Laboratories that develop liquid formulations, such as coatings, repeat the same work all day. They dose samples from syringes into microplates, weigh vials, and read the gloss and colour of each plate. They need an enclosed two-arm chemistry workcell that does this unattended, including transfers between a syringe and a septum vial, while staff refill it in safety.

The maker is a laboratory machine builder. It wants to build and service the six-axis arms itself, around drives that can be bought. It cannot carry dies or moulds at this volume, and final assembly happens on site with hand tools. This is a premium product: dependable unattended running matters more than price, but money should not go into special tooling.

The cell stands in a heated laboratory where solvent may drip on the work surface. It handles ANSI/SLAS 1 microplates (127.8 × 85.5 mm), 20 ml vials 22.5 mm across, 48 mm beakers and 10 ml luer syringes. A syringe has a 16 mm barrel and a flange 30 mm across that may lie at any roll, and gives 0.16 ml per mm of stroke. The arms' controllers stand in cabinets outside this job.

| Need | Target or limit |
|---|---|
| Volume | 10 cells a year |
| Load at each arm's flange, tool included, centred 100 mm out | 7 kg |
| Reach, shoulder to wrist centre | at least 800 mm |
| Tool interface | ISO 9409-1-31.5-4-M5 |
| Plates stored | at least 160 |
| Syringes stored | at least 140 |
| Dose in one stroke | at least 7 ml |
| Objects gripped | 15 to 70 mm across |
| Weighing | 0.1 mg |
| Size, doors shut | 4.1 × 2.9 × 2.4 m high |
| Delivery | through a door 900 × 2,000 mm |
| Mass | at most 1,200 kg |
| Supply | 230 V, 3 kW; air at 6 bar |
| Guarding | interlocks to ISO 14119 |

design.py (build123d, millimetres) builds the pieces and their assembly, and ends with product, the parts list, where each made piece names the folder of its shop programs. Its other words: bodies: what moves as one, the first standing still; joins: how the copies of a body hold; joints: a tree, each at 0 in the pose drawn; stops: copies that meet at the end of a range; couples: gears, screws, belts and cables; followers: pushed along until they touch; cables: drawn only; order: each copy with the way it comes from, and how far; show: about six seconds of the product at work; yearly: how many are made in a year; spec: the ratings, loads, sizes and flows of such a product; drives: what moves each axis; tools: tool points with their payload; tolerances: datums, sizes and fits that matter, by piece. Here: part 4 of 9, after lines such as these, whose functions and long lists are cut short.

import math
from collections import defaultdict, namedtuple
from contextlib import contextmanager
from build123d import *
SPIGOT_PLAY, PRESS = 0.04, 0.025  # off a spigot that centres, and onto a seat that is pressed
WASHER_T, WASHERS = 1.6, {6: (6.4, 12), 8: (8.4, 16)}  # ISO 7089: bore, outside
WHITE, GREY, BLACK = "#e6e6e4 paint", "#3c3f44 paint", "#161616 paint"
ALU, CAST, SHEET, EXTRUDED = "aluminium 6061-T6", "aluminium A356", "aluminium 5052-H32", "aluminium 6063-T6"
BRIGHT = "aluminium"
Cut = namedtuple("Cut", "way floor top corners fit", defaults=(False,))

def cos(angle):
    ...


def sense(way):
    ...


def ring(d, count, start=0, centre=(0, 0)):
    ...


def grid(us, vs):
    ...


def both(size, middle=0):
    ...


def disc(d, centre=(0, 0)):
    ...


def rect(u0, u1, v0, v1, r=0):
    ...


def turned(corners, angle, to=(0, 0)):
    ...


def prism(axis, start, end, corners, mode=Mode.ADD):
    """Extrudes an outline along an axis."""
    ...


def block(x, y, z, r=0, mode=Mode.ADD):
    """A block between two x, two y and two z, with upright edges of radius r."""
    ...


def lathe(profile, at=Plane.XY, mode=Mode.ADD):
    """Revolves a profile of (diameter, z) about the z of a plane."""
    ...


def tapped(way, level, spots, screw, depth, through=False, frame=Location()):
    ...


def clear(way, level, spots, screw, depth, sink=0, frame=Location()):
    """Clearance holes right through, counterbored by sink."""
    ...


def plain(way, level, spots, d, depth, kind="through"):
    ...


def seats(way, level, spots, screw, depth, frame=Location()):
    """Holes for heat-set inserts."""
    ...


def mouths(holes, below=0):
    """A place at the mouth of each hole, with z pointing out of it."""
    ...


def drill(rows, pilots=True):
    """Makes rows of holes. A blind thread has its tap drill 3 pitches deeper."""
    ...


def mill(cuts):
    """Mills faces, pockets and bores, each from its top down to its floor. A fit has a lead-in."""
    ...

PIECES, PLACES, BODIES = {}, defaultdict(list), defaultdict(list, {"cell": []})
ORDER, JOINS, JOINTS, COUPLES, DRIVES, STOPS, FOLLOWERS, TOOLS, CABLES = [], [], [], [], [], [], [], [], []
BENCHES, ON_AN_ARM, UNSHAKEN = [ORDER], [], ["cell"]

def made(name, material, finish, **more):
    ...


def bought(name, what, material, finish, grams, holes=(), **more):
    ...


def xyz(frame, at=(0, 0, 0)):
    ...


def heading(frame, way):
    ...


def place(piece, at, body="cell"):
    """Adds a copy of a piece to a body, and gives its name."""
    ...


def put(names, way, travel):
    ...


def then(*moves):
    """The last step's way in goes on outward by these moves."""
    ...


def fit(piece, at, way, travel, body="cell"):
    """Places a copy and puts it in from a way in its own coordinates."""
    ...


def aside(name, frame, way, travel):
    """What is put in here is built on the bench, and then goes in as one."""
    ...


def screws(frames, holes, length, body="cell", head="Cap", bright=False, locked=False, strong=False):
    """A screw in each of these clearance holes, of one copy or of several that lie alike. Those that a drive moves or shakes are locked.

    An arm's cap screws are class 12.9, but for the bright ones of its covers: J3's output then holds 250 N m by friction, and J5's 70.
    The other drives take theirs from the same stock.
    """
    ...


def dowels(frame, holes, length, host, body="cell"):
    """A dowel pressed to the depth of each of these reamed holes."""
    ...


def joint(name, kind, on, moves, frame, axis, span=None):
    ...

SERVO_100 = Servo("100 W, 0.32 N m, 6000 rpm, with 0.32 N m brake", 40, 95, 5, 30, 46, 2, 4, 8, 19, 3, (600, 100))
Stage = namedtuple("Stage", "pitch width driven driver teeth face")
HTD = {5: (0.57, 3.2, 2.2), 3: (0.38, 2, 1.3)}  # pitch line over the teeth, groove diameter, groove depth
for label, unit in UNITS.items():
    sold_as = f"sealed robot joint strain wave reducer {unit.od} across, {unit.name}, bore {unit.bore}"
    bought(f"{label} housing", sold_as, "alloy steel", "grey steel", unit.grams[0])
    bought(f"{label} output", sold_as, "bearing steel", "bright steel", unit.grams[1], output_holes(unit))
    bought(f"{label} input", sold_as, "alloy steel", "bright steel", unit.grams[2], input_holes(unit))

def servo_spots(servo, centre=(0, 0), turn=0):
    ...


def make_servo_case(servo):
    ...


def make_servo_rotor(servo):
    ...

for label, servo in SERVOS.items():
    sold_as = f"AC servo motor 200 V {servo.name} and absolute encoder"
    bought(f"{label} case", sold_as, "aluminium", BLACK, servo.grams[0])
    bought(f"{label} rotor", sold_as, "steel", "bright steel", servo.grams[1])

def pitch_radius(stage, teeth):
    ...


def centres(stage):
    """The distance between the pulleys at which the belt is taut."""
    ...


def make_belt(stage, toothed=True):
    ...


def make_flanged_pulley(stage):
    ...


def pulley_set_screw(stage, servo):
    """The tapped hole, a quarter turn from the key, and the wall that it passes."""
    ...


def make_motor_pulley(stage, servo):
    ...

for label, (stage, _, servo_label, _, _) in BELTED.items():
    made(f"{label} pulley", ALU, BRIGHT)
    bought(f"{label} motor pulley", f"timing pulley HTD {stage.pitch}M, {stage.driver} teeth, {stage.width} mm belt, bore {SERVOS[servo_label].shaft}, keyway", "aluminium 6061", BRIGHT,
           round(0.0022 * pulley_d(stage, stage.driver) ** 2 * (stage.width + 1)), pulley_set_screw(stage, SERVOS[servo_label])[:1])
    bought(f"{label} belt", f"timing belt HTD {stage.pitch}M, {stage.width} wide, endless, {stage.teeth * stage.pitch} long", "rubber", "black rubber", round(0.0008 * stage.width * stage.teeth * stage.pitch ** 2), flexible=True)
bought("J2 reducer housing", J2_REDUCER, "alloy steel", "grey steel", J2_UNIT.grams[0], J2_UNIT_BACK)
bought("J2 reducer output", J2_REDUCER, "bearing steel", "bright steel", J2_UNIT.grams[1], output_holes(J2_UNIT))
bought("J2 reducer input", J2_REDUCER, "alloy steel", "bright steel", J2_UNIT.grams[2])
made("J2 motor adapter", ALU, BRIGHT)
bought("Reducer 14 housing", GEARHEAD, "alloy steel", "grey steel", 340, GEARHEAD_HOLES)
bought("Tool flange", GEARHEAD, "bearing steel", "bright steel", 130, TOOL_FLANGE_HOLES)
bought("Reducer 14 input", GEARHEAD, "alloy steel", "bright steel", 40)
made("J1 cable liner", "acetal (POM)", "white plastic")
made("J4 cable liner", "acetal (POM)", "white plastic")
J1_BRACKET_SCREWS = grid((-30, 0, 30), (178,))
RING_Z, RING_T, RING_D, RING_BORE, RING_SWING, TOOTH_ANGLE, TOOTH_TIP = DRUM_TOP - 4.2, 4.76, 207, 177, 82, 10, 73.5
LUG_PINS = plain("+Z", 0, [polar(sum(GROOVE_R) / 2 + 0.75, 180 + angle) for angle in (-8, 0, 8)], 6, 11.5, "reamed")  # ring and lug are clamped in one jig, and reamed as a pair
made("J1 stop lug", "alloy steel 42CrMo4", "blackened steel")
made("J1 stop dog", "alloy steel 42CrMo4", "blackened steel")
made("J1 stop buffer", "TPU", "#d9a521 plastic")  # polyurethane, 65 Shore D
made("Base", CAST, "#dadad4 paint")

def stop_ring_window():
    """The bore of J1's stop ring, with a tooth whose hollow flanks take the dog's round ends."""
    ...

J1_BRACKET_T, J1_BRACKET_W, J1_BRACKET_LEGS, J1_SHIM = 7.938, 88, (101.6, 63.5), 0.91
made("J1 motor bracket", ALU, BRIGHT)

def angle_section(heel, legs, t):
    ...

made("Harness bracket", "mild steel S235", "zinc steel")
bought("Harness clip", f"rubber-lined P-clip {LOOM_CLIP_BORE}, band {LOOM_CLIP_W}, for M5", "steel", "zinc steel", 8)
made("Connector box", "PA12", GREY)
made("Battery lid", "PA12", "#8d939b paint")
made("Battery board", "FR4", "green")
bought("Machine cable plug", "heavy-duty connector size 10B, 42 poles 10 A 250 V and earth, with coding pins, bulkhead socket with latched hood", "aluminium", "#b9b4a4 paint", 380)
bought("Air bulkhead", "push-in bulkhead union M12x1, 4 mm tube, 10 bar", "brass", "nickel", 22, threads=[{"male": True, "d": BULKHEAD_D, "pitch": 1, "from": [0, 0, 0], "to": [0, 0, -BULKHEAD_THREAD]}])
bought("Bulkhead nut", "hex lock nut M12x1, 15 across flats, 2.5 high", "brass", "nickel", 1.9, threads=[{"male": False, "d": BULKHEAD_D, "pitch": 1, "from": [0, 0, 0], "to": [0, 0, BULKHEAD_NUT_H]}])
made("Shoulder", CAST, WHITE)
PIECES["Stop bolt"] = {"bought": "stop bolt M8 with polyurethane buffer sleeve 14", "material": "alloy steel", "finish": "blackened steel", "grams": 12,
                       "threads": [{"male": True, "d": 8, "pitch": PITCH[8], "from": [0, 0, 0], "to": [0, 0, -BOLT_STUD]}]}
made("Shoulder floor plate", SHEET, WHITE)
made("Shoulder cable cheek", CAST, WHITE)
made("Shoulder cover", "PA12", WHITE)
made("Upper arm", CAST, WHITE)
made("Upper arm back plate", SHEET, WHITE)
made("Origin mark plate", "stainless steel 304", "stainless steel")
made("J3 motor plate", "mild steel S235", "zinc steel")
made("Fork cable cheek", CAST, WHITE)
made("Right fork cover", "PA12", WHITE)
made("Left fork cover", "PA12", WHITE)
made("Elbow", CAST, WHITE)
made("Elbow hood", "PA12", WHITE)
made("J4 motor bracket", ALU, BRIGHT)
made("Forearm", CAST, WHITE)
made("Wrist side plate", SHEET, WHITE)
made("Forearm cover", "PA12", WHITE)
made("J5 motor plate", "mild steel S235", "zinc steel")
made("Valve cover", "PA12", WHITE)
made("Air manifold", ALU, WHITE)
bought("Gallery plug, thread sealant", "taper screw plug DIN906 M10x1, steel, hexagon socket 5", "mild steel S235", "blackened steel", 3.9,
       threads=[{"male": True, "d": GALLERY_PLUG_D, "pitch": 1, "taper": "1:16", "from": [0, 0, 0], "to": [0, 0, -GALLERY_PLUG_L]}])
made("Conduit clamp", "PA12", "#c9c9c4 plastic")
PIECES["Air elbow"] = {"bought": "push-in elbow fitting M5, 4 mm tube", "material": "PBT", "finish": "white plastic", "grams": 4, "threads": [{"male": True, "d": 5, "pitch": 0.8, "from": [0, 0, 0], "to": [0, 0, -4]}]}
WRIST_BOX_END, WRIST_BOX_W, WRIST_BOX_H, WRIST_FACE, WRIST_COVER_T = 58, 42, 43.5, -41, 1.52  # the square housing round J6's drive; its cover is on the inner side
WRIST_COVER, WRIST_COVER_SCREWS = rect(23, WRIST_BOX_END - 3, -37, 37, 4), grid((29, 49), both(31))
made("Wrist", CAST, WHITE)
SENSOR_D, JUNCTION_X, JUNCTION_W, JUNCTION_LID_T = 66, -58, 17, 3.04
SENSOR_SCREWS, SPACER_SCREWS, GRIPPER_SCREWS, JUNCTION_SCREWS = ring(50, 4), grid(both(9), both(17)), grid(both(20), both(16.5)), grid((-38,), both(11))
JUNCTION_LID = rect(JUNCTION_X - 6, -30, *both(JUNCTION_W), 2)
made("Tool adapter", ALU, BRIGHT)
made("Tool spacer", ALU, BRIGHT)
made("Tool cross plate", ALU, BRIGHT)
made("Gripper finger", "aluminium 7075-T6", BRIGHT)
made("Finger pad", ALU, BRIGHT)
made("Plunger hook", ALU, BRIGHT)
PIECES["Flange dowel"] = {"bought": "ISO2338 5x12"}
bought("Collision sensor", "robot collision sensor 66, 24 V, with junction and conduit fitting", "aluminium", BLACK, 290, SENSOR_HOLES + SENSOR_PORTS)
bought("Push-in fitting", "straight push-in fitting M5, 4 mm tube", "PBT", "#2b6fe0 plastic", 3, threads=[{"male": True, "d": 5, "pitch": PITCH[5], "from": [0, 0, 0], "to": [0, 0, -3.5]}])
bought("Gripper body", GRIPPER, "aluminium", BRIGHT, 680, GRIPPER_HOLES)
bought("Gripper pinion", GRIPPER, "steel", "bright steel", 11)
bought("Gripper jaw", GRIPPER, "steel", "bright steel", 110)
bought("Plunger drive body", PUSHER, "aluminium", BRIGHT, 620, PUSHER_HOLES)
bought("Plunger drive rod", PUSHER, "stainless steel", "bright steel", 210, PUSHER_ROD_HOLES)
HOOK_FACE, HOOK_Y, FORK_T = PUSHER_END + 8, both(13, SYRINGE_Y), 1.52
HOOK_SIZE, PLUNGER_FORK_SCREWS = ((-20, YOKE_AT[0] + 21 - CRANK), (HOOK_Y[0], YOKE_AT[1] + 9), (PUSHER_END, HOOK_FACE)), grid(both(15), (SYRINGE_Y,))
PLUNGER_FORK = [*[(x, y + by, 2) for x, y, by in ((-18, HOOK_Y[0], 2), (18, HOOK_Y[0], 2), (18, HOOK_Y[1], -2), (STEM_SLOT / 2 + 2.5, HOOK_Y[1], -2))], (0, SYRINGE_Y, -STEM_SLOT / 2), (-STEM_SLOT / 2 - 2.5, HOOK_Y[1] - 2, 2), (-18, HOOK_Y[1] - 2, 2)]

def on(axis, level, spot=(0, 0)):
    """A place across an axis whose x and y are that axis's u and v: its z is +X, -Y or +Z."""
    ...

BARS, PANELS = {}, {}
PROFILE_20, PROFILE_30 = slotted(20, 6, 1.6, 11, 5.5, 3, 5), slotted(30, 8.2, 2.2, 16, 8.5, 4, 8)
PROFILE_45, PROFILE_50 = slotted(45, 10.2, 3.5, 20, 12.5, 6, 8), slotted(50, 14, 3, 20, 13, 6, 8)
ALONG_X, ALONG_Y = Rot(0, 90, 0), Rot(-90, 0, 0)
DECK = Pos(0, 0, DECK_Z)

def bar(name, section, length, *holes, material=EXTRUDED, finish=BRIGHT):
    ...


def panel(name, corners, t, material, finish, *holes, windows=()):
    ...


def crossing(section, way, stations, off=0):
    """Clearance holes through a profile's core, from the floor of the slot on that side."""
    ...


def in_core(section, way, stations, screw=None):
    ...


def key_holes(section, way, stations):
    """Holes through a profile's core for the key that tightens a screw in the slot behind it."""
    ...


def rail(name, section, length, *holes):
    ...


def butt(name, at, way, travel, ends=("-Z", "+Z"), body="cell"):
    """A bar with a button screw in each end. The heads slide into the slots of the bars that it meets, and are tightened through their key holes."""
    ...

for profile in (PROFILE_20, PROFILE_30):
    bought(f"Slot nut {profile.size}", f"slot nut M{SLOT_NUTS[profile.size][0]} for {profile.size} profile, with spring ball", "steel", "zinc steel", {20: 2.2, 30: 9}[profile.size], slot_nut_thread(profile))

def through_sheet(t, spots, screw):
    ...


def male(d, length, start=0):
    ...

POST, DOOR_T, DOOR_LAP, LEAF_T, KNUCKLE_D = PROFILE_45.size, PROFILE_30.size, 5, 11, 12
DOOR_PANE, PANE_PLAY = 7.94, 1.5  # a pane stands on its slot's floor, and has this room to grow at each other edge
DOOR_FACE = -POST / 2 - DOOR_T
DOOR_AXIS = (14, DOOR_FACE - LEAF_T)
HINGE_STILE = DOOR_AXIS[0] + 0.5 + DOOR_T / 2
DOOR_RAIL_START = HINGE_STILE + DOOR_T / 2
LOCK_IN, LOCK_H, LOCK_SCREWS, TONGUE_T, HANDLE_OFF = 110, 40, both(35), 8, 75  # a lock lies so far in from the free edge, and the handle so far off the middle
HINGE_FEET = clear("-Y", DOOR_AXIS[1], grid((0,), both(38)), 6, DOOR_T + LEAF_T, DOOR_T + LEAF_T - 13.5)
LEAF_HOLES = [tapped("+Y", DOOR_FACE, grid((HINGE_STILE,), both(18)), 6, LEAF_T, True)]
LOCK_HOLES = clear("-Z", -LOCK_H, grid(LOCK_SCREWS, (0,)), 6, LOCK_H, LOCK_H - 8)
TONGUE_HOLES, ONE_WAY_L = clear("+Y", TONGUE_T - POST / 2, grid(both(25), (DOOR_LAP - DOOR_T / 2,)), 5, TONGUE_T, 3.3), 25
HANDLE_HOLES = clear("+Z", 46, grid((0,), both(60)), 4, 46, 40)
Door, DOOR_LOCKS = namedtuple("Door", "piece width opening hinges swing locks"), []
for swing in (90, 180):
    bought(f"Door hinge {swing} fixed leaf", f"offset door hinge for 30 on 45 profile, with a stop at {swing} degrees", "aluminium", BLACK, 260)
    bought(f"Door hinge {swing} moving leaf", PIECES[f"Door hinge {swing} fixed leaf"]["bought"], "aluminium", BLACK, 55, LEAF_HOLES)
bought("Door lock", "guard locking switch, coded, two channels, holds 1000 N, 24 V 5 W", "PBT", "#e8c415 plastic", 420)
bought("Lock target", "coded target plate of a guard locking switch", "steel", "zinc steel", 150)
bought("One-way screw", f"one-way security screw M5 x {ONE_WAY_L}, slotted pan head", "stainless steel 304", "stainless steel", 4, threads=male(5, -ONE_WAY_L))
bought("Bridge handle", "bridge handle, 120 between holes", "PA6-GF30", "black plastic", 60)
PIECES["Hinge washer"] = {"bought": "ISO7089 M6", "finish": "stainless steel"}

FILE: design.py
def door(piece, width, opening, spread, swing, finish, locks=2):
    """opening: the z of the frame's lower and upper edge. spread: of the hinges. One lock hangs under the upper edge, and a second stands on the lower."""
    low, high = opening
    height, length, grip = high - low + 2 * DOOR_LAP, width - DOOR_T - DOOR_RAIL_START, PROFILE_30.depth - PANE_PLAY
    keys = key_holes(PROFILE_30, "-X", (DOOR_T / 2, height - DOOR_T / 2))
    panel(piece, rect(-grip, length + grip, DOOR_T - PROFILE_30.depth, height - DOOR_T + grip, 12), DOOR_PANE, "PC", finish)
    rail(f"{piece} rail", PROFILE_30, length, in_core(PROFILE_30, "+Y", [width - LOCK_IN - DOOR_RAIL_START + x for x, _ in TONGUE_HOLES.spots], 5))
    bar(f"{piece} hinge stile", PROFILE_30, height, keys, crossing(PROFILE_30._replace(screw=6), "+Y", [at + z for at in both(spread / 2, height / 2) for _, z in LEAF_HOLES[0].spots]))
    bar(f"{piece} handle stile", PROFILE_30, height, keys, in_core(PROFILE_30, "-Y", [height / 2 + HANDLE_OFF + z for _, z in HANDLE_HOLES.spots]))
    return Door(piece, width, opening, both(spread / 2, (low + high) / 2), swing, locks)


def for_hinges(leaf, start=0):
    return in_core(PROFILE_45, "-Y", [at + z - start for at in leaf.hinges for _, z in HINGE_FEET.spots])


def make_door_hinge_fixed_leaf(swing):
    x, y = DOOR_AXIS
    with BuildPart() as leaf:
        block((-x, x), (y, -POST / 2), both(46))
        prism("Z", *both(30), disc(KNUCKLE_D, DOOR_AXIS))
        if swing == 90:  # stop
            block((x - KNUCKLE_D / 2, x), (y - 19, y), both(30))
        prism("Z", *both(12), disc(KNUCKLE_D + 0.4, DOOR_AXIS), Mode.SUBTRACT)
        prism("Z", *both(12), disc(6, DOOR_AXIS))  # pin
        drill([HINGE_FEET])
    return leaf.part


def make_door_hinge_moving_leaf():
    x, y = DOOR_AXIS
    with BuildPart() as leaf:
        block((x + KNUCKLE_D / 2 + 0.2, DOOR_RAIL_START), (y, DOOR_FACE), both(30))
        block((x + 0.5, x + KNUCKLE_D), (y, DOOR_FACE), both(11.95))
        prism("Z", *both(11.95), disc(KNUCKLE_D, DOOR_AXIS))
        prism("Z", *both(12), disc(6.1, DOOR_AXIS), Mode.SUBTRACT)
        drill(LEAF_HOLES, pilots=False)
    return leaf.part


def make_door_lock():
    """It lies under z = 0, and its magnet looks outward."""
    with BuildPart() as lock:
        block(both(50), (TONGUE_T - POST / 2, POST / 2 - 1), (-LOCK_H, 0), 2)
        prism("Y", POST / 2 - 1, POST / 2 + 9, disc(13, (0, -LOCK_H / 2)))  # M12 socket
        drill([LOCK_HOLES])
    return lock.part


def make_lock_target():
    with BuildPart() as target:
        prism("Y", -POST / 2, TONGUE_T - POST / 2, rect(*both(40), *both(17.5, -LOCK_H / 2), 3))
        drill([TONGUE_HOLES])
    return target.part


def make_one_way_screw():
    with BuildPart() as screw:
        lathe([(0, -ONE_WAY_L), (5, -ONE_WAY_L), (5, 0), (9.5, 0), (9.5, 2), (7.5, 3), (0, 3)])
        block(both(5), both(0.6), (1.6, 3), mode=Mode.SUBTRACT)  # the ramps beside the slot are left off
    return screw.part


def make_bridge_handle():
    with BuildPart() as handle:
        prism("X", -13, 13, rect(-70, 70, -20, 46, 16))
        prism("X", -13, 13, rect(-50, 50, -20, 33, 10), Mode.SUBTRACT)
        split(bisect_by=Plane.XY)
        drill([HANDLE_HOLES])
    return handle.part


def hang_door(name, leaf, post, hand=1, opened=0):
    """hand: 1 if the door lies toward +x of its post. opened: the angle at which it stands."""
    def at(x, z):
        return post * Pos(hand * x, 0, z) * Rot(0, 90 - 90 * hand, 0)

    def hinges():
        for z in leaf.hinges:
            pairs.append([place(f"Door hinge {leaf.swing} fixed leaf", at(0, z)), place(f"Door hinge {leaf.swing} moving leaf", swung * at(0, z), name)])
            put(pairs[-1], heading(post, "-Y"), 40)

    def leaf_screws():
        leaves, holes = [swung * at(0, z) for z in leaf.hinges], clear("+Y", WASHER_T - POST / 2, LEAF_HOLES[0].spots, 6, DOOR_T)
        put([place("Hinge washer", hinge * spot, name) for hinge in leaves for spot in mouths(holes, WASHER_T)], heading(leaves[0], "+Y"), 10)
        screws(leaves, holes, 40, name, "Button")

    UNSHAKEN.append(name)
    (low, high), pairs, axis = leaf.opening, [], at(0, leaf.hinges[0]) * Pos(*DOOR_AXIS)
    swung, height = axis * Rot(0, 0, -opened) * axis.inverse(), high - low + 2 * DOOR_LAP
    frame = swung * at(0, (low + high) / 2) * Pos(0, DOOR_FACE + DOOR_T / 2, -height / 2)
    locks = [post * Pos(hand * (leaf.width - LOCK_IN), 0, z) * Rot(0, turn, 0) for z, turn in ((high, 0), (low, 180))[:leaf.locks]]
    catches = [fit("Door lock", lock, "+Y", 60) for lock in locks]
    for lock in locks:
        screws(lock, LOCK_HOLES, 40)
    DOOR_LOCKS.append(locks)
    if opened:
        hinges()
        screws([at(0, z) for z in leaf.hinges], HINGE_FEET, 45)
    with aside(name, post, "-Y", 80):
        lower, upper = [frame * Pos(DOOR_RAIL_START, 0, z) * ALONG_X for z in (DOOR_T / 2, height - DOOR_T / 2)][::hand]
        upright = frame if hand > 0 else frame * Pos(DOOR_RAIL_START + leaf.width - DOOR_T, 0, height) * Rot(0, 180, 0)
        sill = butt(f"{leaf.piece} rail", lower, "-Y", 60, body=name)
        JOINS.append([fit(leaf.piece, upright * on("Y", DOOR_PANE / 2, (DOOR_RAIL_START, 0)), "+Y", 20, name), sill, "rests"])
        butt(f"{leaf.piece} rail", upper, (-hand, 0, 0), 20, body=name)
        put([place(f"{leaf.piece} {part} stile", frame * Pos(x, 0, 0), name) for part, x in (("hinge", HINGE_STILE), ("handle", leaf.width - DOOR_T / 2))], [0, 0, 1], height + 10)
        handle = frame * on("Y", -DOOR_T / 2, (leaf.width - DOOR_T / 2, height / 2 + HANDLE_OFF))
        fit("Bridge handle", handle, "+Z", 20, name)
        screws(handle, HANDLE_HOLES, 30, name, locked=True)
        targets = [fit("Lock target", swung * lock, "+Y", 20, name) for lock in locks]
        put([place("One-way screw", swung * lock * spot, name) for lock in locks for spot in mouths(TONGUE_HOLES, TONGUE_HOLES.sink)], heading(frame, "+Y"), ONE_WAY_L + 10)
        if not opened:
            hinges()
            leaf_screws()
    if opened:
        leaf_screws()
    else:
        screws([at(0, z) for z in leaf.hinges], HINGE_FEET, 45)
    joint(name, "hinge", "cell", name, axis, "-Z", (-opened, leaf.swing - opened))
    JOINTS[-1]["holds_by"] = "hand"
    STOPS.extend([{"joint": name, "at": -opened, "between": [targets[0], catches[0]]}, {"joint": name, "at": leaf.swing - opened, "between": pairs[0]}])


# ---------------------------------------------------------------- the stations. z is measured from the deck.

# Hollow rotary table under the hotel's carousel and the rack
TABLE_SQUARE, TABLE_BODY, TABLE_TOP, TABLE_D = 200, 58, 70, 170
TABLE_FEET = clear("+Z", 10, grid(both(88), both(88)), 6, 10)
TABLE_HOLES = [tapped("+Z", TABLE_TOP, ring(140, 4, 45), 6, 11)]
TABLE = "hollow rotary table 200 with gearbox, closed-loop stepper and battery-free absolute encoder, 24 V, 50 N m"
bought("Rotary table case", TABLE, "aluminium", BLACK, 5200)
bought("Rotary table output", TABLE, "steel", "bright steel", 2600, TABLE_HOLES)


def make_rotary_table_case():
    with BuildPart() as case:
        block(both(TABLE_SQUARE / 2), both(TABLE_SQUARE / 2), (0, 10), 6)
        prism("Z", 10, TABLE_BODY, disc(TABLE_D + 24))
        block((-165, -90), both(30), (2, TABLE_BODY - 2), 4)  # motor
        prism("Z", 20, TABLE_BODY, disc(TABLE_D + 0.2), Mode.SUBTRACT)
        drill([TABLE_FEET])
    return case.part


def make_rotary_table_output():
    with BuildPart() as table:
        lathe([(100, 20.1), (TABLE_D, 20.1), (TABLE_D, TABLE_TOP), (100, TABLE_TOP)])
        drill(TABLE_HOLES, pilots=False)
    return table.part


def put_unit(name, parts, frame, way, holder, body):
    """A bought unit that moves: its fixed and its moving part."""
    unit = [place(f"{name} {part}", frame, owner) for part, owner in zip(parts, (holder, body))]
    put(unit, heading(frame, way), 30)
    return unit


def drive(name, kind, holder, frame, axis, span, by, rated, peak, speed, brake=False):
    joint(name, kind, holder, name, frame, axis, span)
    DRIVES.append({"joint": name, "by": by, "rated": rated, "peak": peak, "speed": speed, "brake": brake})


panel("J1 stop ring", disc(RING_D), RING_T, "wear steel 450 HB", "blackened steel", plain("+Z", RING_T, LUG_PINS.spots, LUG_PINS.d, RING_T, "reamed through"), windows=[stop_ring_window()])
panel("J1 belt shim", rect(*both(J1_BRACKET_W / 2), *both(12, J1_BRACKET_SCREWS[0][1]), 2), J1_SHIM, "stainless steel 304", "stainless steel", through_sheet(J1_SHIM, J1_BRACKET_SCREWS, 6))
panel("Wrist cover", WRIST_COVER, WRIST_COVER_T, SHEET, WHITE, through_sheet(WRIST_COVER_T, WRIST_COVER_SCREWS, 3))
panel("Junction lid", JUNCTION_LID, JUNCTION_LID_T, SHEET, BRIGHT, through_sheet(JUNCTION_LID_T, JUNCTION_SCREWS, 3))
panel("Plunger fork", PLUNGER_FORK, FORK_T, "stainless steel 304", "stainless steel", through_sheet(FORK_T, PLUNGER_FORK_SCREWS, 3))

# Microplate to ANSI/SLAS 1.
PLATE_L, PLATE_W, PLATE_H, PLATE_R, WELL_PITCH = 127.8, 85.5, 14.4, 3.18, 9
bought("Microplate", "microplate, 96 wells, ANSI/SLAS", "PP", "#f1efe0 plastic", 60, prop=True)


def make_microplate():
    with BuildPart() as plate:
        block(both(PLATE_L / 2), both(PLATE_W / 2), (0, 3), PLATE_R)
        block(both(PLATE_L / 2 - 2), both(PLATE_W / 2 - 2), (3, PLATE_H), PLATE_R - 1)
        with Locations((0, 0, PLATE_H)), GridLocations(WELL_PITCH, WELL_PITCH, 12, 8):
            Hole(3.4, 11)
    return plate.part


# Cone pins lead a plate in: diameter, straight height, whole height, stud. They stand PIN_PLAY off its skirt.
NEST_PIN, SHOVEL_PIN, PIN_PLAY, PIN_TIP = (7, 2, 12, 5), (5, 1, 3.2, 2.2), 0.2, 0.6
bought("Nest pin", "tapered locating pin 7, M3 stud", "steel", "blackened steel", 2, threads=male(3, -NEST_PIN[3]))
bought("Shovel pin", "tapered locating pin 5, low, M3 stud", "stainless steel 304", "stainless steel", 0.4, threads=male(3, -SHOVEL_PIN[3]))


def make_cone_pin(d, straight, height, stud):
    with BuildPart() as pin:
        lathe([(0, -stud), (3, -stud), (3, 0), (d, 0), (d, straight), (PIN_TIP, height), (0, height)])
    return pin.part


# Plate hotel. Its posts are numbered anticlockwise from the front left; each has its outer faces at -x and -y.
HOTEL_X, HOTEL_Y, HOTEL_LOW, HOTEL_TOP = (-1654, -854), (-858, -33), 40, 920
HOTEL_H, EDGE = HOTEL_TOP - HOTEL_LOW, 15.5  # a panel's screws lie EDGE from a post's middle
HOTEL_SPANS = [HOTEL_X[1] - HOTEL_X[0] - 2 * POST, HOTEL_Y[1] - HOTEL_Y[0] - 2 * POST]
HOTEL_CORNERS = [DECK * Pos(HOTEL_X[i] + POST * (0.5 - i), HOTEL_Y[j] + POST * (0.5 - j), HOTEL_LOW) * Rot(0, 0, 90 * k) for k, (i, j) in enumerate(((0, 0), (1, 0), (1, 1), (0, 1)))]
HOTEL_RAILS, HOTEL_SCREWS = (POST / 2, HOTEL_H - POST / 2), (22, 440, 859)
SLOT_W, SILL, HEADER, HOTEL_SKIN = 191, 97.5, 783, 2.28
MULLION_SCREWS = (62, 440, 824)
HOTEL_FLOOR_T = 6.35
HOTEL_FLOOR_Z = HOTEL_LOW + POST + HOTEL_FLOOR_T
CAROUSEL, CAROUSEL_D, CAROUSEL_T, STACKERS = (-1221, -436), 540, 6.35, 9
HANDLER, LIFT = (-955, -715), (-1105, -765)
STACKER_R, STACKER_STOP, STACKER_W, STACKER_H, STACKER_SHELVES, STACKER_PITCH = (131, 271), 141, 92, 590, 21, 27
STACKER_PINS, STACKER_PIN_D = [(170, 0), (240, 0)], 6  # a stacker lifts off two pins, and goes out through the door
BEARER_OFFSETS = (-284, -88, 88)  # rails under the floor, from the hotel's middle: one under the lift, two under the carousel
BEARER_YS = [sum(HOTEL_Y) / 2 + by for by in BEARER_OFFSETS]
HOTEL_FLOOR_SCREWS = grid((HOTEL_X[0] + 145, HOTEL_X[1] - 145), (HOTEL_Y[0] + POST / 2 + EDGE, *[y + EDGE for y in BEARER_YS], HOTEL_Y[1] - POST / 2 - EDGE))
LIFT_FEET = clear("+Z", 10, grid((-36, 15), both(32)), 6, 10)
DOCK_YS, HOTEL_WAY, COLLAR_BORE, USER_BAY = (-804, -650), (-1520, -590), 48, 430
DOCK_TAPS = tapped("-Y", -POST / 2, grid((-EDGE,), [y - HOTEL_Y[0] - POST for y in DOCK_YS]), 5, 9.5)  # in the sill and in the rail under it
HOTEL_DOOR = door("Hotel door", USER_BAY + POST / 2 + 10, (POST, HOTEL_H - POST), 480, 90, "clear", locks=1)  # it lies behind a door of the guard

rail("Hotel post", PROFILE_45, HOTEL_H, key_holes(PROFILE_45, "-X", [*HOTEL_RAILS, SILL]), key_holes(PROFILE_45, "-Y", HOTEL_RAILS), for_hinges(HOTEL_DOOR),
     tapped("-Y", -POST / 2, grid((EDGE,), (*HOTEL_SCREWS, HEADER + 11)), 4, 7), tapped("-X", -POST / 2, grid((EDGE,), HOTEL_SCREWS), 4, 7))
rail("Hotel cross rail", PROFILE_45, HOTEL_SPANS[0], tapped("-X", -POST / 2, grid((EDGE,), (100, HOTEL_SPANS[0] - 100)), 4, 7))
rail("Hotel side rail", PROFILE_45, HOTEL_SPANS[1], key_holes(PROFILE_45, "+X", [bay + POST / 2 for bay in (SLOT_W, USER_BAY)]),
     key_holes(PROFILE_45, "-Y", [HOTEL_SPANS[1] / 2 + by for by in (*BEARER_OFFSETS, -BEARER_OFFSETS[0])]), in_core(PROFILE_45, "+X", [HOTEL_DOOR.width - LOCK_IN - POST / 2 + x for x in LOCK_SCREWS]), DOCK_TAPS)
rail("Hotel mullion", PROFILE_45, HOTEL_H - 2 * POST, key_holes(PROFILE_45, "+X", [SILL - POST]), tapped("-Y", -POST / 2, [(EDGE, z - POST) for z in MULLION_SCREWS] + [(-EDGE, z - POST) for z in (HEADER + 11, MULLION_SCREWS[2])], 4, 7))
rail("Hotel sill", PROFILE_45, SLOT_W, DOCK_TAPS)
panel("Hotel front panel", rect(EDGE - 7, HOTEL_SPANS[0] + POST - EDGE + 7, 12, HOTEL_H - 10, 1), HOTEL_SKIN, SHEET, "#e4e4de paint", through_sheet(HOTEL_SKIN, grid((EDGE, HOTEL_SPANS[0] + POST - EDGE), HOTEL_SCREWS), 4))
for label, bay in (("Hotel side panel", SLOT_W), ("Hotel back panel", USER_BAY)):
    panel(label, rect(bay + POST + EDGE - 7, HOTEL_SPANS[1] + POST - EDGE + 7, 12, HOTEL_H - 10, 1), HOTEL_SKIN, SHEET, "#e4e4de paint",
          through_sheet(HOTEL_SKIN, grid((bay + POST + EDGE,), MULLION_SCREWS) + grid((HOTEL_SPANS[1] + POST - EDGE,), HOTEL_SCREWS), 4))
panel("Hotel header", rect(EDGE - 7, SLOT_W + POST - EDGE + 7, HEADER, HOTEL_H - 10, 1), HOTEL_SKIN, SHEET, "#e4e4de paint",
      through_sheet(HOTEL_SKIN, grid((EDGE,), (HEADER + 11, HOTEL_SCREWS[2])) + grid((SLOT_W + POST - EDGE,), (HEADER + 11, MULLION_SCREWS[2])), 4))
panel("Hotel roof", rect(HOTEL_X[0] + 2, HOTEL_X[1] - 2, HOTEL_Y[0] + 2, HOTEL_Y[1] - 2, 2), HOTEL_SKIN, SHEET, "#e4e4de paint", through_sheet(HOTEL_SKIN, [tuple(xyz(at)[:2]) for at in HOTEL_CORNERS], 8))
panel("Hotel floor", rect(HOTEL_X[0] + POST + 1, HOTEL_X[1] - POST - 1, HOTEL_Y[0] + 4, HOTEL_Y[1] - 4, 3), HOTEL_FLOOR_T, SHEET, BRIGHT, through_sheet(HOTEL_FLOOR_T, HOTEL_FLOOR_SCREWS, 4),
      tapped("+Z", HOTEL_FLOOR_T, turned(TABLE_FEET.spots, 0, CAROUSEL) + turned(LIFT_FEET.spots, 0, LIFT), 6, HOTEL_FLOOR_T, True), windows=[disc(COLLAR_BORE, HOTEL_WAY)])
panel("Carousel disc", disc(CAROUSEL_D), CAROUSEL_T, SHEET, BLACK, through_sheet(CAROUSEL_T, TABLE_HOLES[0].spots, 6),
      plain("+Z", CAROUSEL_T, [spot for k in range(STACKERS) for spot in turned(STACKER_PINS, 360 * k / STACKERS)], STACKER_PIN_D, CAROUSEL_T, "reamed through"), windows=[disc(100)])
bought("Hotel foot", "levelling foot M8, 40 across", "PA6", "black plastic", 45, threads=male(8, 10))
bought("Stacker", "lift-out microplate stacker, 21 shelves", "stainless steel 304", "stainless steel", 1300)


def make_hotel_foot():
    with BuildPart() as foot:
        lathe([(0, -HOTEL_LOW), (42, -HOTEL_LOW), (42, -24), (30, -22), (32, 0), (8, 0), (8, 10), (0, 10)])
    return foot.part


def make_stacker():
    half = STACKER_W / 2
    with BuildPart() as stacker:
        block(STACKER_R, both(half), (0, STACKER_H))
        block((STACKER_R[0] + 2, STACKER_R[1]), both(half - 2), (4, STACKER_H - 4), mode=Mode.SUBTRACT)
        with BuildSketch(Plane.YZ.offset(STACKER_R[0])):  # ledges
            with Locations((0, STACKER_H / 2)), GridLocations(STACKER_W - 10, STACKER_PITCH, 2, STACKER_SHELVES):
                Rectangle(10, 1.5)
        extrude(amount=STACKER_R[1] - STACKER_R[0])
        prism("Y", *both(half), rect(STACKER_R[0] + 22, STACKER_R[1] - 22, 14, STACKER_H - 14), Mode.SUBTRACT)
        for side in both(1):  # a plate is pushed in against these
            block((STACKER_R[0], STACKER_STOP), (side * (half - 10), side * half), (0, STACKER_H))
        prism("Z", STACKER_H - 4, STACKER_H, rect(*both(12, sum(STACKER_R) / 2), *both(34), 11), Mode.SUBTRACT)  # grip
        drill([plain("+Z", 4, STACKER_PINS, STACKER_PIN_D + 0.15, 4)])
    return stacker.part


# The handler: a lift, a swivel on its bracket, and a shovel on a slide. Each is a bought axis.
LIFT_H, LIFT_LOW, LIFT_TRAVEL, SWIVEL_RANGE, SHOVEL_TRAVEL = 760, 158, (-134, 438), (-105, 29), (0, 180)  # the swivel faces the shuttle at one end, and the carousel at the other
SWIVEL_W, SWIVEL_TABLE_D, SWIVEL_BORE = 96, 108, 70
LIFT_FACE, BRACKET_T, SWIVEL_H, SWIVEL_TOP, SHOVEL_H, SHOVEL_TOP, BLADE_T = 33, 6.35, 36, 44, 16, 22, 2.28
LIFT_SCREWS, SWIVEL_SCREWS, SHOVEL_SCREWS, BLADE_SCREWS = grid(both(14), (LIFT_LOW + 36,)), [(-22, -22), (22, 22)], [(-16, 0), (16, 0)], [(-96, 0), (-84, 0)]
SHOVEL_L, SHOVEL_TABLE, ON_BLADE = 210, (-102, -78), 28  # only the blade enters a stacker; a plate's middle lies ON_BLADE along it, between four pins
BLADE_PINS = grid(both(PLATE_L / 2 + PIN_PLAY + SHOVEL_PIN[0] / 2, ON_BLADE), both(22))
HAND_OVER = -97  # the lift's place for the shuttle's nest, with the blade's pins just under the plate
TO_HANDLER = (HANDLER[0] - LIFT[0], HANDLER[1] - LIFT[1])
LIFT_HOLES, SWIVEL_HOLES = [tapped("+X", LIFT_FACE, LIFT_SCREWS, 5, 7)], [tapped("-Z", 0, SWIVEL_SCREWS, 4, 9)]
SWIVEL_TABLE_HOLES, BLADE_HOLES = [tapped("+Z", SWIVEL_TOP, SHOVEL_SCREWS, 3, 7)], [tapped("+Z", SHOVEL_TOP, BLADE_SCREWS, 3, 7)]
SHOVEL_FEET = clear("+Z", 8, SHOVEL_SCREWS, 3, 8, 3.5)
LIFT_BRACKET = angle_section((LIFT_FACE, LIFT_LOW), (152.4, 50.8), BRACKET_T)
LIFT_BRACKET_Y = (-26, TO_HANDLER[1] + 32)
LIFT_BRACKET_HOLES = [clear("+X", LIFT_FACE + BRACKET_T, LIFT_SCREWS, 5, BRACKET_T), clear("-Z", LIFT_LOW, turned(SWIVEL_SCREWS, 0, TO_HANDLER), 4, BRACKET_T)]
LIFT_AXIS, SWIVEL = "ball screw linear axis with closed-loop stepper, absolute encoder and brake, 24 V, 600 stroke, 150 N", "rotary actuator 96 with gearbox, closed-loop stepper and absolute encoder, 24 V, 1 N m"
SHOVEL = "electric slide table with lead screw, closed-loop stepper and absolute encoder, 24 V, 180 stroke, 20 N"
bought("Lift column", LIFT_AXIS, "aluminium", BRIGHT, 3400)
bought("Lift slider", LIFT_AXIS, "aluminium", BRIGHT, 350, LIFT_HOLES)
bought("Swivel case", SWIVEL, "aluminium", BRIGHT, 780, SWIVEL_HOLES)
bought("Swivel table", SWIVEL, "aluminium", "#cdb877 paint", 420, SWIVEL_TABLE_HOLES)
bought("Shovel slide base", SHOVEL, "aluminium", BRIGHT, 330)
bought("Shovel slide table", SHOVEL, "aluminium", BRIGHT, 25, BLADE_HOLES)
made("Lift bracket", ALU, BRIGHT)
panel("Shovel blade", rect(SHOVEL_TABLE[0], ON_BLADE + 70, -30, 30, 4), BLADE_T, "stainless steel 304", "stainless steel", through_sheet(BLADE_T, BLADE_SCREWS, 3), tapped("+Z", BLADE_T, BLADE_PINS, 3, BLADE_T, True))

def make_lift_column():
    with BuildPart() as column:
        block((-46, 25), both(39), (0, LIFT_FEET.depth))
        block(both(25), both(25), (LIFT_FEET.depth, LIFT_H - 70), 2)
        block(both(21), both(21), (LIFT_H - 70, LIFT_H), 4)  # motor
        block((-10.05, 20.05), both(15.05), (LIFT_LOW + LIFT_TRAVEL[0], LIFT_LOW + 60 + LIFT_TRAVEL[1]), mode=Mode.SUBTRACT)
        block((20, 25), both(6.05), (LIFT_LOW + LIFT_TRAVEL[0], LIFT_LOW + 60 + LIFT_TRAVEL[1]), mode=Mode.SUBTRACT)
        drill([LIFT_FEET])
    return column.part


def make_lift_slider():
    with BuildPart() as slider:
        for x, half in (((-10, 20), 15), ((20, 25.5), 6), ((25.5, LIFT_FACE), 24)):
            block(x, both(half), (LIFT_LOW, LIFT_LOW + 60))
        drill(LIFT_HOLES, pilots=False)
    return slider.part


def make_lift_bracket():
    with BuildPart() as bracket:
        prism("Y", *LIFT_BRACKET_Y, LIFT_BRACKET)
        drill(LIFT_BRACKET_HOLES)
    return bracket.part


def make_swivel_case():
    with BuildPart() as case:
        block(both(SWIVEL_W / 2), both(SWIVEL_W / 2), (0, SWIVEL_H - 6), 10)
        prism("Z", 12, SWIVEL_H, disc(SWIVEL_BORE + 0.2), Mode.SUBTRACT)
        drill(SWIVEL_HOLES, pilots=False)
    return case.part


def make_swivel_table():
    with BuildPart() as table:
        lathe([(0, 12.1), (SWIVEL_BORE, 12.1), (SWIVEL_BORE, SWIVEL_H - 5), (SWIVEL_TABLE_D, SWIVEL_H - 5), (SWIVEL_TABLE_D, SWIVEL_TOP - 1), (SWIVEL_TABLE_D - 2, SWIVEL_TOP), (0, SWIVEL_TOP)])
        drill(SWIVEL_TABLE_HOLES, pilots=False)
    return table.part


def make_shovel_slide_base():
    stroke = SHOVEL_TABLE[0] + SHOVEL_TRAVEL[0], SHOVEL_TABLE[1] + SHOVEL_TRAVEL[1]
    with BuildPart() as slide:
        block(both(SHOVEL_L / 2), both(20), (0, SHOVEL_H), 3)
        block(stroke, both(14.05), (8, 12.05), mode=Mode.SUBTRACT)
        block(stroke, both(10.05), (12, SHOVEL_H), mode=Mode.SUBTRACT)
        drill([SHOVEL_FEET])
    return slide.part


def make_shovel_slide_table():
    with BuildPart() as table:
        block(SHOVEL_TABLE, both(14), (8.05, 12))
        block(SHOVEL_TABLE, both(10), (12, SHOVEL_TOP))
        drill(BLADE_HOLES, pilots=False)
    return table.part


def build_hotel():
    side, floor = HOTEL_CORNERS[1], DECK * Pos(0, 0, HOTEL_FLOOR_Z)
    table, lift = floor * Pos(*CAROUSEL), floor * Pos(*LIFT)
    swivel = lift * Pos(*TO_HANDLER, LIFT_LOW + BRACKET_T)
    parked = swivel * Rot(0, 0, -SWIVEL_RANGE[0])
    shovel = parked * Pos(0, 0, SWIVEL_TOP)
    with aside("hotel", DECK, "+Z", 30):
        for corner, z in grid(HOTEL_CORNERS[1::2], HOTEL_RAILS):
            butt("Hotel side rail", corner * Pos(POST / 2, 0, z) * ALONG_X, "-Y", 60)
        with aside("hotel gate", side, "+X", HOTEL_SPANS[1] + POST):
            butt("Hotel mullion", side * Pos(SLOT_W + POST, 0, POST), "-Y", 60)
            butt("Hotel sill", side * Pos(POST / 2, 0, SILL) * ALONG_X, "+X", SILL)
        butt("Hotel mullion", HOTEL_CORNERS[3] * Pos(USER_BAY + POST, 0, POST), "+X", HOTEL_SPANS[1])
        for y in BEARER_YS[::-1]:
            butt("Hotel cross rail", DECK * Pos(HOTEL_X[0] + POST, y, HOTEL_LOW + POST / 2) * ALONG_X, "-Y", HOTEL_SPANS[1])
        for corner, z in grid(HOTEL_CORNERS[::2], HOTEL_RAILS):
            butt("Hotel cross rail", corner * Pos(POST / 2, 0, z) * ALONG_X, "-Y", 60)
        put([place("Hotel post", corner) for corner in HOTEL_CORNERS], [0, 0, 1], HOTEL_H + 10)
        for corner in HOTEL_CORNERS:
            JOINS.append([fit("Hotel foot", corner, "-Z", 20), "Left deck-1", "rests"])
        fit("Hotel floor", floor * Pos(0, 0, -HOTEL_FLOOR_T), "-Y", 850)
        screws(floor * Pos(0, 0, -HOTEL_FLOOR_T), PANELS["Hotel floor"].holes[0], 12, locked=True)
        JOINS.append([fit("Deck collar", floor * Pos(*HOTEL_WAY), "+Z", 20), "Hotel floor-1", "rests"])

        with aside("handler", DECK, "-X", 70):
            column = put_unit("Lift", ("column", "slider"), lift, "+Z", "cell", "lift")
            fit("Lift bracket", lift, "+X", 30, "lift")
            screws(lift, LIFT_BRACKET_HOLES[0], 12, "lift", strong=True)
            turner = [place("Swivel case", swivel, "lift"), place("Swivel table", parked, "swivel")]
            put(turner, [0, 0, 1], 30)
            screws(lift, LIFT_BRACKET_HOLES[1], 14, "lift", strong=True)
            slide = put_unit("Shovel slide", ("base", "table"), shovel, "+Z", "swivel", "shovel")
            screws(shovel, SHOVEL_FEET, 10, "swivel")
            fit("Shovel blade", shovel * Pos(0, 0, SHOVEL_TOP), "+Z", 30, "shovel")
            screws(shovel * Pos(0, 0, SHOVEL_TOP), PANELS["Shovel blade"].holes[0], 8, "shovel", "Button")
            put([place("Shovel pin", shovel * Pos(*spot, SHOVEL_TOP + BLADE_T), "shovel") for spot in BLADE_PINS], [0, 0, 1], 10)
        then((0, 30, 0), (0, 0, HOTEL_H))
        screws(lift, LIFT_FEET, 16, strong=True)
        drive("lift", "slide", "cell", lift * Pos(0, 0, LIFT_LOW + 30), "+Z", LIFT_TRAVEL, column, 150, 150, 300, True)
        drive("swivel", "hinge", "lift", swivel, "+Z", SWIVEL_RANGE, turner, 1, 1, 180)
        drive("shovel", "slide", "swivel", shovel * Pos(0, 0, 10), "+X", SHOVEL_TRAVEL, slide, 20, 20, 250)
        JOINTS[-1]["after"] = {"lift": HAND_OVER, "swivel": SWIVEL_RANGE[0]}  # toward the shuttle; toward a stacker it runs out at each shelf's height

        turntable = put_unit("Rotary table", ("case", "output"), table, "+Z", "cell", "carousel")
        screws(table, TABLE_FEET, 16, strong=True)
        top = table * Pos(0, 0, TABLE_TOP)
        wheel = fit("Carousel disc", top, "+Z", 30, "carousel")
        screws(top, PANELS["Carousel disc"].holes[0], 16, "carousel", strong=True)
        dowels(top, PANELS["Carousel disc"].holes[1], 16, wheel, "carousel")
        for k in range(STACKERS):
            JOINS.append([fit("Stacker", top * Pos(0, 0, CAROUSEL_T) * Rot(0, 0, 360 * k / STACKERS), "+Z", 30, "carousel"), wheel, "rests"])
        drive("carousel", "hinge", "cell", table, "+Z", None, turntable, 25, 50, 45)

        for name, k in (("Hotel front panel", 0), ("Hotel side panel", 1), ("Hotel header", 1), ("Hotel front panel", 2), ("Hotel back panel", 3)):
            at = HOTEL_CORNERS[k] * on("Y", -POST / 2)
            fit(name, at, "+Z", 20)
            screws(at, PANELS[name].holes[0], 8, head="Button")
        fit("Hotel roof", DECK * Pos(0, 0, HOTEL_TOP), "+Z", 20)
        screws(DECK * Pos(0, 0, HOTEL_TOP), PANELS["Hotel roof"].holes[0], 20, head="Button")
        hang_door("hotel door", HOTEL_DOOR, HOTEL_CORNERS[3])
        JOINTS[-1]["after"] = {"flank door": 90}


# Shuttle. Its belt runs in the top and bottom slots of the beam; the rail lies beside the top slot.
SHUTTLE_STAGE, SHUTTLE_SERVO = Stage(5, 9, 26, 26, 522, 0), SERVO_100._replace(name="100 W, 0.32 N m, 6000 rpm, long shaft, with 0.32 N m brake", reach=32)
BEAM, IDLER_X, BEAM_Y, BEAM_Z, END_BLOCK = PROFILE_50.size, -717, -715, 183, 62
DRIVE_X = IDLER_X + centres(SHUTTLE_STAGE)
BEAM_START, BEAM_L, BEAM_TOP = IDLER_X + END_BLOCK / 2, centres(SHUTTLE_STAGE) - END_BLOCK, BEAM_Z + BEAM / 2
BEAM_SCREWS = grid(both(14), both(19))
RAIL_Y, RAIL_X, RAIL_W, RAIL_H, BLOCK_L, BLOCK_H = BEAM_Y + 16, (-652, 460), 12, 8, 45, 13
RAIL_SCREWS = [(x, RAIL_Y) for x in (*range(-640, 386, 125), 435)]  # every fifth hole, and the last
SHUTTLE_X, BUFFER_D = -104, 10
BUFFER_XS = (RAIL_X[0] - BUFFER_D / 2, RAIL_X[1] + BUFFER_D / 2)
SHUTTLE_TRAVEL = (RAIL_X[0] + BLOCK_L / 2 - SHUTTLE_X, RAIL_X[1] - BLOCK_L / 2 - SHUTTLE_X)
CARRIAGE_Z, CARRIAGE_T, NEST_X = BEAM_TOP + BLOCK_H, 10, SHUTTLE_X - 119
CARRIAGE_TOP, BLOCK_SCREWS = CARRIAGE_Z + CARRIAGE_T, grid(both(10, SHUTTLE_X), both(10, RAIL_Y))
NEST_PINS = grid(both(PLATE_L / 2 + PIN_PLAY + NEST_PIN[0] / 2, NEST_X), both(37, BEAM_Y)) + grid(both(48, NEST_X), (BEAM_Y + PLATE_W / 2 + NEST_PIN[0] / 2,))
# The side clamp lies along the nest's front. A ball plunger in each of its two lugs presses the plate's skirt against the back pins.
CARRIAGE_W, SIDE_CLAMP_T, SIDE_CLAMP_TOP, CLAMP_LUG_R, BALL_PLUNGER_L, PLUNGER_BALL, PLUNGER_BALL_D = 51, 6, CARRIAGE_TOP + 6, 7, 16, 0.5, 2
SIDE_CLAMP_XS, SIDE_CLAMP_SCREWS, SKIRT_Y, BALL_PLUNGER_Z = both(47, NEST_X), grid(both(24, NEST_X), (CARRIAGE_Z + CARRIAGE_T / 2,)), BEAM_Y - PLATE_W / 2, CARRIAGE_TOP + 2.6
SIDE_CLAMP_Y = (BEAM_Y - CARRIAGE_W - SIDE_CLAMP_T - CLAMP_LUG_R, SKIRT_Y - PLUNGER_BALL)
SIDE_CLAMP_SIZE = both(47 + CLAMP_LUG_R, NEST_X), SIDE_CLAMP_Y, (CARRIAGE_Z, SIDE_CLAMP_TOP)
SIDE_CLAMP_CUTS = [Cut("-Z", SIDE_CLAMP_TOP + 0.5, CARRIAGE_Z, rect(*both(47 - CLAMP_LUG_R, NEST_X), SIDE_CLAMP_Y[0] - 14, SIDE_CLAMP_Y[0] + CLAMP_LUG_R, 5)),
                   Cut("-Z", CARRIAGE_TOP, CARRIAGE_Z, rect(*both(70, NEST_X), BEAM_Y - CARRIAGE_W, SKIRT_Y + 14))]
SIDE_CLAMP_HOLES = [clear("-Y", SIDE_CLAMP_Y[0] + CLAMP_LUG_R, SIDE_CLAMP_SCREWS, 3, SIDE_CLAMP_T), tapped("-Y", SIDE_CLAMP_Y[0], grid(SIDE_CLAMP_XS, (BALL_PLUNGER_Z,)), 3, SIDE_CLAMP_Y[1] - SIDE_CLAMP_Y[0], True)]
made("Nest side clamp", ALU, BRIGHT)
bought("Ball plunger", "spring ball plunger M3 with hexagon socket, 3 N", "stainless steel 304", "blackened steel", 0.7, threads=male(3, BALL_PLUNGER_L))
bought("Plunger ball", PIECES["Ball plunger"]["bought"], "stainless steel 420", "bright steel", 0.03)
# Each end of the belt has a clamp of its own. The right one lies in slots, and a screw draws it toward the left one: 30 N a strand
BELT_CLAMP_L, TAKE_UP, BELT_CLAMP_Y, JACK_Z = 32, 5, BEAM_Y - 5, BEAM_TOP + 4.5
BELT_CLAMP_XS = (SHUTTLE_X - 29, SHUTTLE_X - 29 + BELT_CLAMP_L + TAKE_UP)
BELT_CLAMP_SCREWS = grid(both(7), (BELT_CLAMP_Y,))
APRON_SCREWS, APRON_T = grid((SHUTTLE_X - 24, SHUTTLE_X - 11, SHUTTLE_X + 9), (CARRIAGE_Z + CARRIAGE_T / 2,)), 1.52
DROP_X, DROP_LOW, DROP_T = (-142, -91), 34, 2.28
DROP_SCREWS = grid((-128, -105), (BEAM_Z + 16,))
BEARING_D, BEARING_BORE, BEARING_W = 30, 10, 9  # 6200
END_BLOCK_SIZE = both(END_BLOCK / 2), both(BEAM / 2), both(BEAM / 2)
END_BLOCK_CUTS = [Cut("+Z", -1, BEAM / 2, rect(-24.5, 24.5, -8.5, 8.5, 5)), Cut("-Z", 1, -BEAM / 2, rect(-24.5, 24.5, -8.5, 8.5, 5)),
                  *[Cut(way, sense(way) * 17, sense(way) * BEAM / 2, rect(-45, 45, -6, 6)) for way in ("+Z", "-Z")],
                  *[Cut(way, sense(way) * (BEAM / 2 - BEARING_W), sense(way) * BEAM / 2, disc(BEARING_D - PRESS), True) for way in ("+Y", "-Y")],
                  *[Cut(way, sense(way) * 7.5, sense(way) * (BEAM / 2 - BEARING_W), disc(24)) for way in ("+Y", "-Y")]]
END_BLOCK_HOLES = [clear("-X", -END_BLOCK / 2, BEAM_SCREWS, 4, END_BLOCK), tapped("+Y", BEAM / 2, servo_spots(SHUTTLE_SERVO, turn=-45), 4, 8), plain("-Y", -BEAM / 2, ring(38, 4, 45), 3, 2, "blind"),
                   tapped("+Z", BEAM / 2, [(-25, -21), (25, 21)], 3, 6)]
panel("Idler cover", rect(-END_BLOCK / 2, END_BLOCK / 2 + 6, *both(BEAM / 2), 2), 1.52, SHEET, "#2b8fe0 paint", through_sheet(1.52, END_BLOCK_HOLES[3].spots, 3))
CARRIAGE_SIZE = (NEST_X - 73, SHUTTLE_X + 26), both(CARRIAGE_W, BEAM_Y), (CARRIAGE_Z, CARRIAGE_TOP)
CARRIAGE_CUTS = [Cut("+Z", CARRIAGE_Z + 3, CARRIAGE_TOP, rect(NEST_X - 90, NEST_X + 72, *both(32, BEAM_Y), 4)),  # way for the shovel
                 Cut("+Z", CARRIAGE_Z - 0.5, CARRIAGE_TOP, rect(*both(36, NEST_X), BEAM_Y - 44, BEAM_Y - 22, 4)),  # the lower reader sees the plate's underside through this
                 *[Cut("+Z", floor, CARRIAGE_TOP, rect(BELT_CLAMP_XS[1] + x - TAKE_UP + 1 - r, BELT_CLAMP_XS[1] + x + r, *both(r, y), r - 0.1)) for x, y in BELT_CLAMP_SCREWS for floor, r in ((CARRIAGE_TOP - 3.5, 3.2), (CARRIAGE_Z - 0.5, 1.8))]]
CARRIAGE_HOLES = [clear("+Z", CARRIAGE_TOP, BLOCK_SCREWS + turned(BELT_CLAMP_SCREWS, 0, (BELT_CLAMP_XS[0], 0)), 3, CARRIAGE_T, 3.5), tapped("+Z", CARRIAGE_TOP, NEST_PINS, 3, CARRIAGE_T, True),
                  tapped("-Y", CARRIAGE_SIZE[1][0], APRON_SCREWS, 4, 8), tapped("-Y", CARRIAGE_SIZE[1][0], SIDE_CLAMP_SCREWS, 3, 7, True)]
panel("Carriage apron", rect(SHUTTLE_X - 30, CARRIAGE_SIZE[0][1], BEAM_TOP + 4, CARRIAGE_TOP, 1), APRON_T, SHEET, BRIGHT, through_sheet(APRON_T, APRON_SCREWS, 4))
RAIL_HOLES, BLOCK_HOLES = clear("+Z", BEAM_TOP + RAIL_H, RAIL_SCREWS, 3, RAIL_H, 4.5), [tapped("+Z", CARRIAGE_Z, BLOCK_SCREWS, 3, 4)]
BELT_CLAMP_HOLES = [seats("+Z", CARRIAGE_Z, BELT_CLAMP_SCREWS, 3, 5), seats("+X", BELT_CLAMP_L / 2, [(BELT_CLAMP_Y, JACK_Z)], 3, 5), clear("+X", BELT_CLAMP_L / 2, [(BELT_CLAMP_Y, JACK_Z)], 3, BELT_CLAMP_L)]
LEG_T, END_SCREWS = 7.938, turned(BEAM_SCREWS, 0, (BEAM_Y, BEAM_Z))
LEG_X = DRIVE_X + END_BLOCK / 2
BEAM_LEG = angle_section((LEG_X, 0), (107.95, 209.55), LEG_T)
BEAM_LEG_HOLES = [clear("+X", LEG_X + LEG_T, END_SCREWS, 4, LEG_T), clear("+Z", LEG_T, [(LEG_X + 65, BEAM_Y), (LEG_X + 95, BEAM_Y)], 6, LEG_T)]
bar("Shuttle beam", PROFILE_50, BEAM_L, *[tapped(way, z, [(-v, u) for u, v in BEAM_SCREWS], 4, 15) for way, z in (("-Z", 0), ("+Z", BEAM_L))],
    tapped("-X", -BEAM / 2, [(RAIL_Y - BEAM_Y, x - BEAM_START) for x in [x for x, _ in RAIL_SCREWS] + list(BUFFER_XS)], 3, 8),
    tapped("-Y", -BEAM / 2, [(BEAM_Z - z, x - BEAM_START) for x, z in DROP_SCREWS], 5, 9.5))
for label in ("Shuttle end block", "Shuttle carriage", "Beam leg"):
    made(label, ALU, BRIGHT)
PIECES["Idler axle"] = {"bought": "ISO2338 10x50"}
made("Belt clamp", "PA12", "black plastic")
bought("Long servo 100 W case", f"AC servo motor 200 V {SHUTTLE_SERVO.name} and absolute encoder", "aluminium", BLACK, 600)
bought("Long servo 100 W rotor", PIECES["Long servo 100 W case"]["bought"], "steel", "bright steel", 105)
bought("Shuttle rail", "profile rail and carriage miniature 12, long, 3.72 kN", "bearing steel", "bright steel", 705)
bought("Shuttle rail block", PIECES["Shuttle rail"]["bought"], "bearing steel", "bright steel", 54, BLOCK_HOLES)
bought("Shuttle belt", "timing belt HTD 5M, 9 wide, cut 2605 long", "rubber", "black rubber", 90, flexible=True)
bought("Shuttle pulley", "timing pulley HTD 5M, 26 teeth, 9 mm belt, bore 8, keyway", "aluminium 6061", BRIGHT, 36, pulley_set_screw(SHUTTLE_STAGE, SHUTTLE_SERVO)[:1])
bought("Idler pulley", "timing pulley HTD 5M, 26 teeth, 9 mm belt, bore 10", "aluminium 6061", BRIGHT, 35)
bought("Rubber buffer", "rubber buffer 10 x 10, M3 stud", "rubber", "black rubber", 2, threads=male(3, -6))
PIECES["Idler bearing outer ring"] = {"bought": "BEARING 6200"}
PIECES["Idler bearing inner ring"] = {"bought": "BEARING 6200"}


def make_shuttle_end_block():
    with BuildPart() as end:
        block(*END_BLOCK_SIZE)
        mill(END_BLOCK_CUTS)
        drill(END_BLOCK_HOLES)
    return end.part


def make_shuttle_carriage():
    with BuildPart() as carriage:
        block(*CARRIAGE_SIZE)
        mill(CARRIAGE_CUTS)
        drill(CARRIAGE_HOLES)
    return carriage.part


def make_beam_leg():
    with BuildPart() as leg:
        prism("Y", *both(BEAM / 2, BEAM_Y), BEAM_LEG)
        drill(BEAM_LEG_HOLES)
    return leg.part

def make_nest_side_clamp():
    with BuildPart() as clamp:
        block(*SIDE_CLAMP_SIZE, CLAMP_LUG_R - 2)
        mill(SIDE_CLAMP_CUTS)
        drill(SIDE_CLAMP_HOLES)
    return clamp.part


def make_ball_plunger():
    """Its nose is at z = 0. The spring behind the ball is left out"""
    with BuildPart() as plunger:
        lathe([(0, 0), (2.4, 0), (3, 0.3), (3, BALL_PLUNGER_L), (0, BALL_PLUNGER_L)])
        prism("Z", BALL_PLUNGER_L - 2, BALL_PLUNGER_L, [(*p, 0) for p in ring(1.5 / cos(30), 6)], Mode.SUBTRACT)
        with Locations((0, 0, PLUNGER_BALL_D / 2 - PLUNGER_BALL)):
            Sphere(PLUNGER_BALL_D / 2 + 0.01, mode=Mode.SUBTRACT)
    return plunger.part


def make_plunger_ball():
    with BuildPart() as ball:
        with Locations((0, 0, PLUNGER_BALL_D / 2 - PLUNGER_BALL)):
            Sphere(PLUNGER_BALL_D / 2)
    return ball.part


def make_idler_axle():
    with BuildPart() as axle:
        lathe([(0, 0), (BEARING_BORE - 2, 0), (BEARING_BORE + 0.01, 1), (BEARING_BORE + 0.01, BEAM - 1), (BEARING_BORE - 2, BEAM), (0, BEAM)])  # m6
    return axle.part


def make_idler_bearing_outer_ring():
    with BuildPart() as outer:
        lathe([(17.1, 0.5), (25, 0.5), (25, 0), (BEARING_D, 0), (BEARING_D, BEARING_W), (25, BEARING_W), (25, BEARING_W - 0.5), (17.1, BEARING_W - 0.5)])
    return outer.part


def make_idler_bearing_inner_ring():
    with BuildPart() as inner:
        lathe([(BEARING_BORE, 0), (17, 0), (17, BEARING_W), (BEARING_BORE, BEARING_W)])
    return inner.part


def make_shuttle_pulley():
    return make_motor_pulley(SHUTTLE_STAGE, SHUTTLE_SERVO)


def make_idler_pulley():
    with BuildPart() as pulley:
        add(make_flanged_pulley(SHUTTLE_STAGE))
        Hole((BEARING_BORE - PRESS) / 2)  # P7, tight on the axle
    return pulley.part


def make_shuttle_belt():
    return make_belt(SHUTTLE_STAGE, toothed=False)  # an open length whose ends lie in the clamps; drawn as a loop without teeth


def make_long_servo_100_w_case():
    return make_servo_case(SHUTTLE_SERVO)


def make_long_servo_100_w_rotor():
    return make_servo_rotor(SHUTTLE_SERVO)


def rail_section(play):
    half, top = RAIL_W / 2 + play, BEAM_TOP + RAIL_H + play
    side = [(half, BEAM_TOP), (half, top - 4.5), (half - 1, top - 3.5), (half, top - 2.5), (half, top)]
    return [(RAIL_Y + y, z, 0) for y, z in side] + [(RAIL_Y - y, z, 0) for y, z in side[::-1]]


def make_shuttle_rail():
    with BuildPart() as guide:
        prism("X", *RAIL_X, rail_section(0))
        drill([RAIL_HOLES])
    return guide.part


def make_shuttle_rail_block():
    with BuildPart() as slider:
        block(both(BLOCK_L / 2, SHUTTLE_X), both(13.5, RAIL_Y), (BEAM_TOP + 3, CARRIAGE_Z))
        prism("X", *RAIL_X, rail_section(0.03), Mode.SUBTRACT)
        drill(BLOCK_HOLES, pilots=False)
    return slider.part


def make_rubber_buffer():
    with BuildPart() as buffer:
        lathe([(0, -6), (3, -6), (3, 0), (BUFFER_D, 0), (BUFFER_D, 10), (0, 10)])
    return buffer.part


def make_belt_clamp():
    """An end of the belt is pushed sideways into its slit, six teeth long"""
    pitch_line, x = BEAM_Z + pitch_radius(SHUTTLE_STAGE, SHUTTLE_STAGE.driver), both(BELT_CLAMP_L / 2)
    land, groove, depth = HTD[SHUTTLE_STAGE.pitch]
    with BuildPart() as clamp:
        block(x, both(6.5, BEAM_Y), (pitch_line - 6, BEAM_TOP + 2))
        block(x, both(7, BELT_CLAMP_Y), (BEAM_TOP + 1, CARRIAGE_Z))
        block(x, (BEAM_Y - 7, BEAM_Y + 4.6), (pitch_line - land, pitch_line + 1.15), mode=Mode.SUBTRACT)
        for k in range(6):
            prism("Y", BEAM_Y - 7, BEAM_Y + 4.6, disc(groove, ((k - 2.5) * SHUTTLE_STAGE.pitch, pitch_line - land - depth + groove / 2)), Mode.SUBTRACT)
        drill(BELT_CLAMP_HOLES)
    return clamp.part


# The dock hangs the beam's end on the hotel: a plate, a block, a slotted link that sets the reach, an arm and an end plate.
DOCK_T, DOCK_END_T, DOCK_BAR_T, DOCK_BLOCK_W, DOCK_ARM_L, DOCK_SLOT_W = 7.94, 6.35, 19.05, 28.575, 63.5, 5.8
DOCK_END_X, DOCK_Y, DOCK_BLOCK_Z, DOCK_ARM_Z = IDLER_X - END_BLOCK / 2 - DOCK_END_T, -782, 80, 95
DOCK_BLOCK_X, DOCK_LINK_Y = HOTEL_X[1] + DOCK_T + DOCK_BLOCK_W / 2, DOCK_Y + DOCK_BAR_T / 2 + DOCK_T
DOCK_ARM_AT = (DOCK_END_X - DOCK_ARM_L / 2, DOCK_LINK_Y + DOCK_BAR_T / 2)
DOCK_PLATE_ZS, DOCK_LINK_Z, DOCK_SLOT_ZS, DOCK_END_ZS, DOCK_SLOT_XS = (90, 142), 118, (106, 139), (130, 154), (-803, -791)
DOCK_LINK_XS, DOCK_SPARE_SLOT = both(7, DOCK_BLOCK_X), (DOCK_ARM_AT[1], 190)
DOCK_SLOTS, DOCK_END_SLOTS = through_sheet(DOCK_T, grid(DOCK_SLOT_XS, DOCK_SLOT_ZS), 5), through_sheet(DOCK_END_T, grid(DOCK_ARM_AT[1:], DOCK_END_ZS), 5)
panel("Dock plate", rect(-838, -640, 58, 162, 3), DOCK_T, SHEET, BRIGHT, through_sheet(DOCK_T, grid(DOCK_YS, (HOTEL_LOW + POST / 2 + EDGE, HOTEL_LOW + SILL + EDGE)), 5), tapped("+Z", DOCK_T, grid((DOCK_Y,), DOCK_PLATE_ZS), 5, DOCK_T, True))
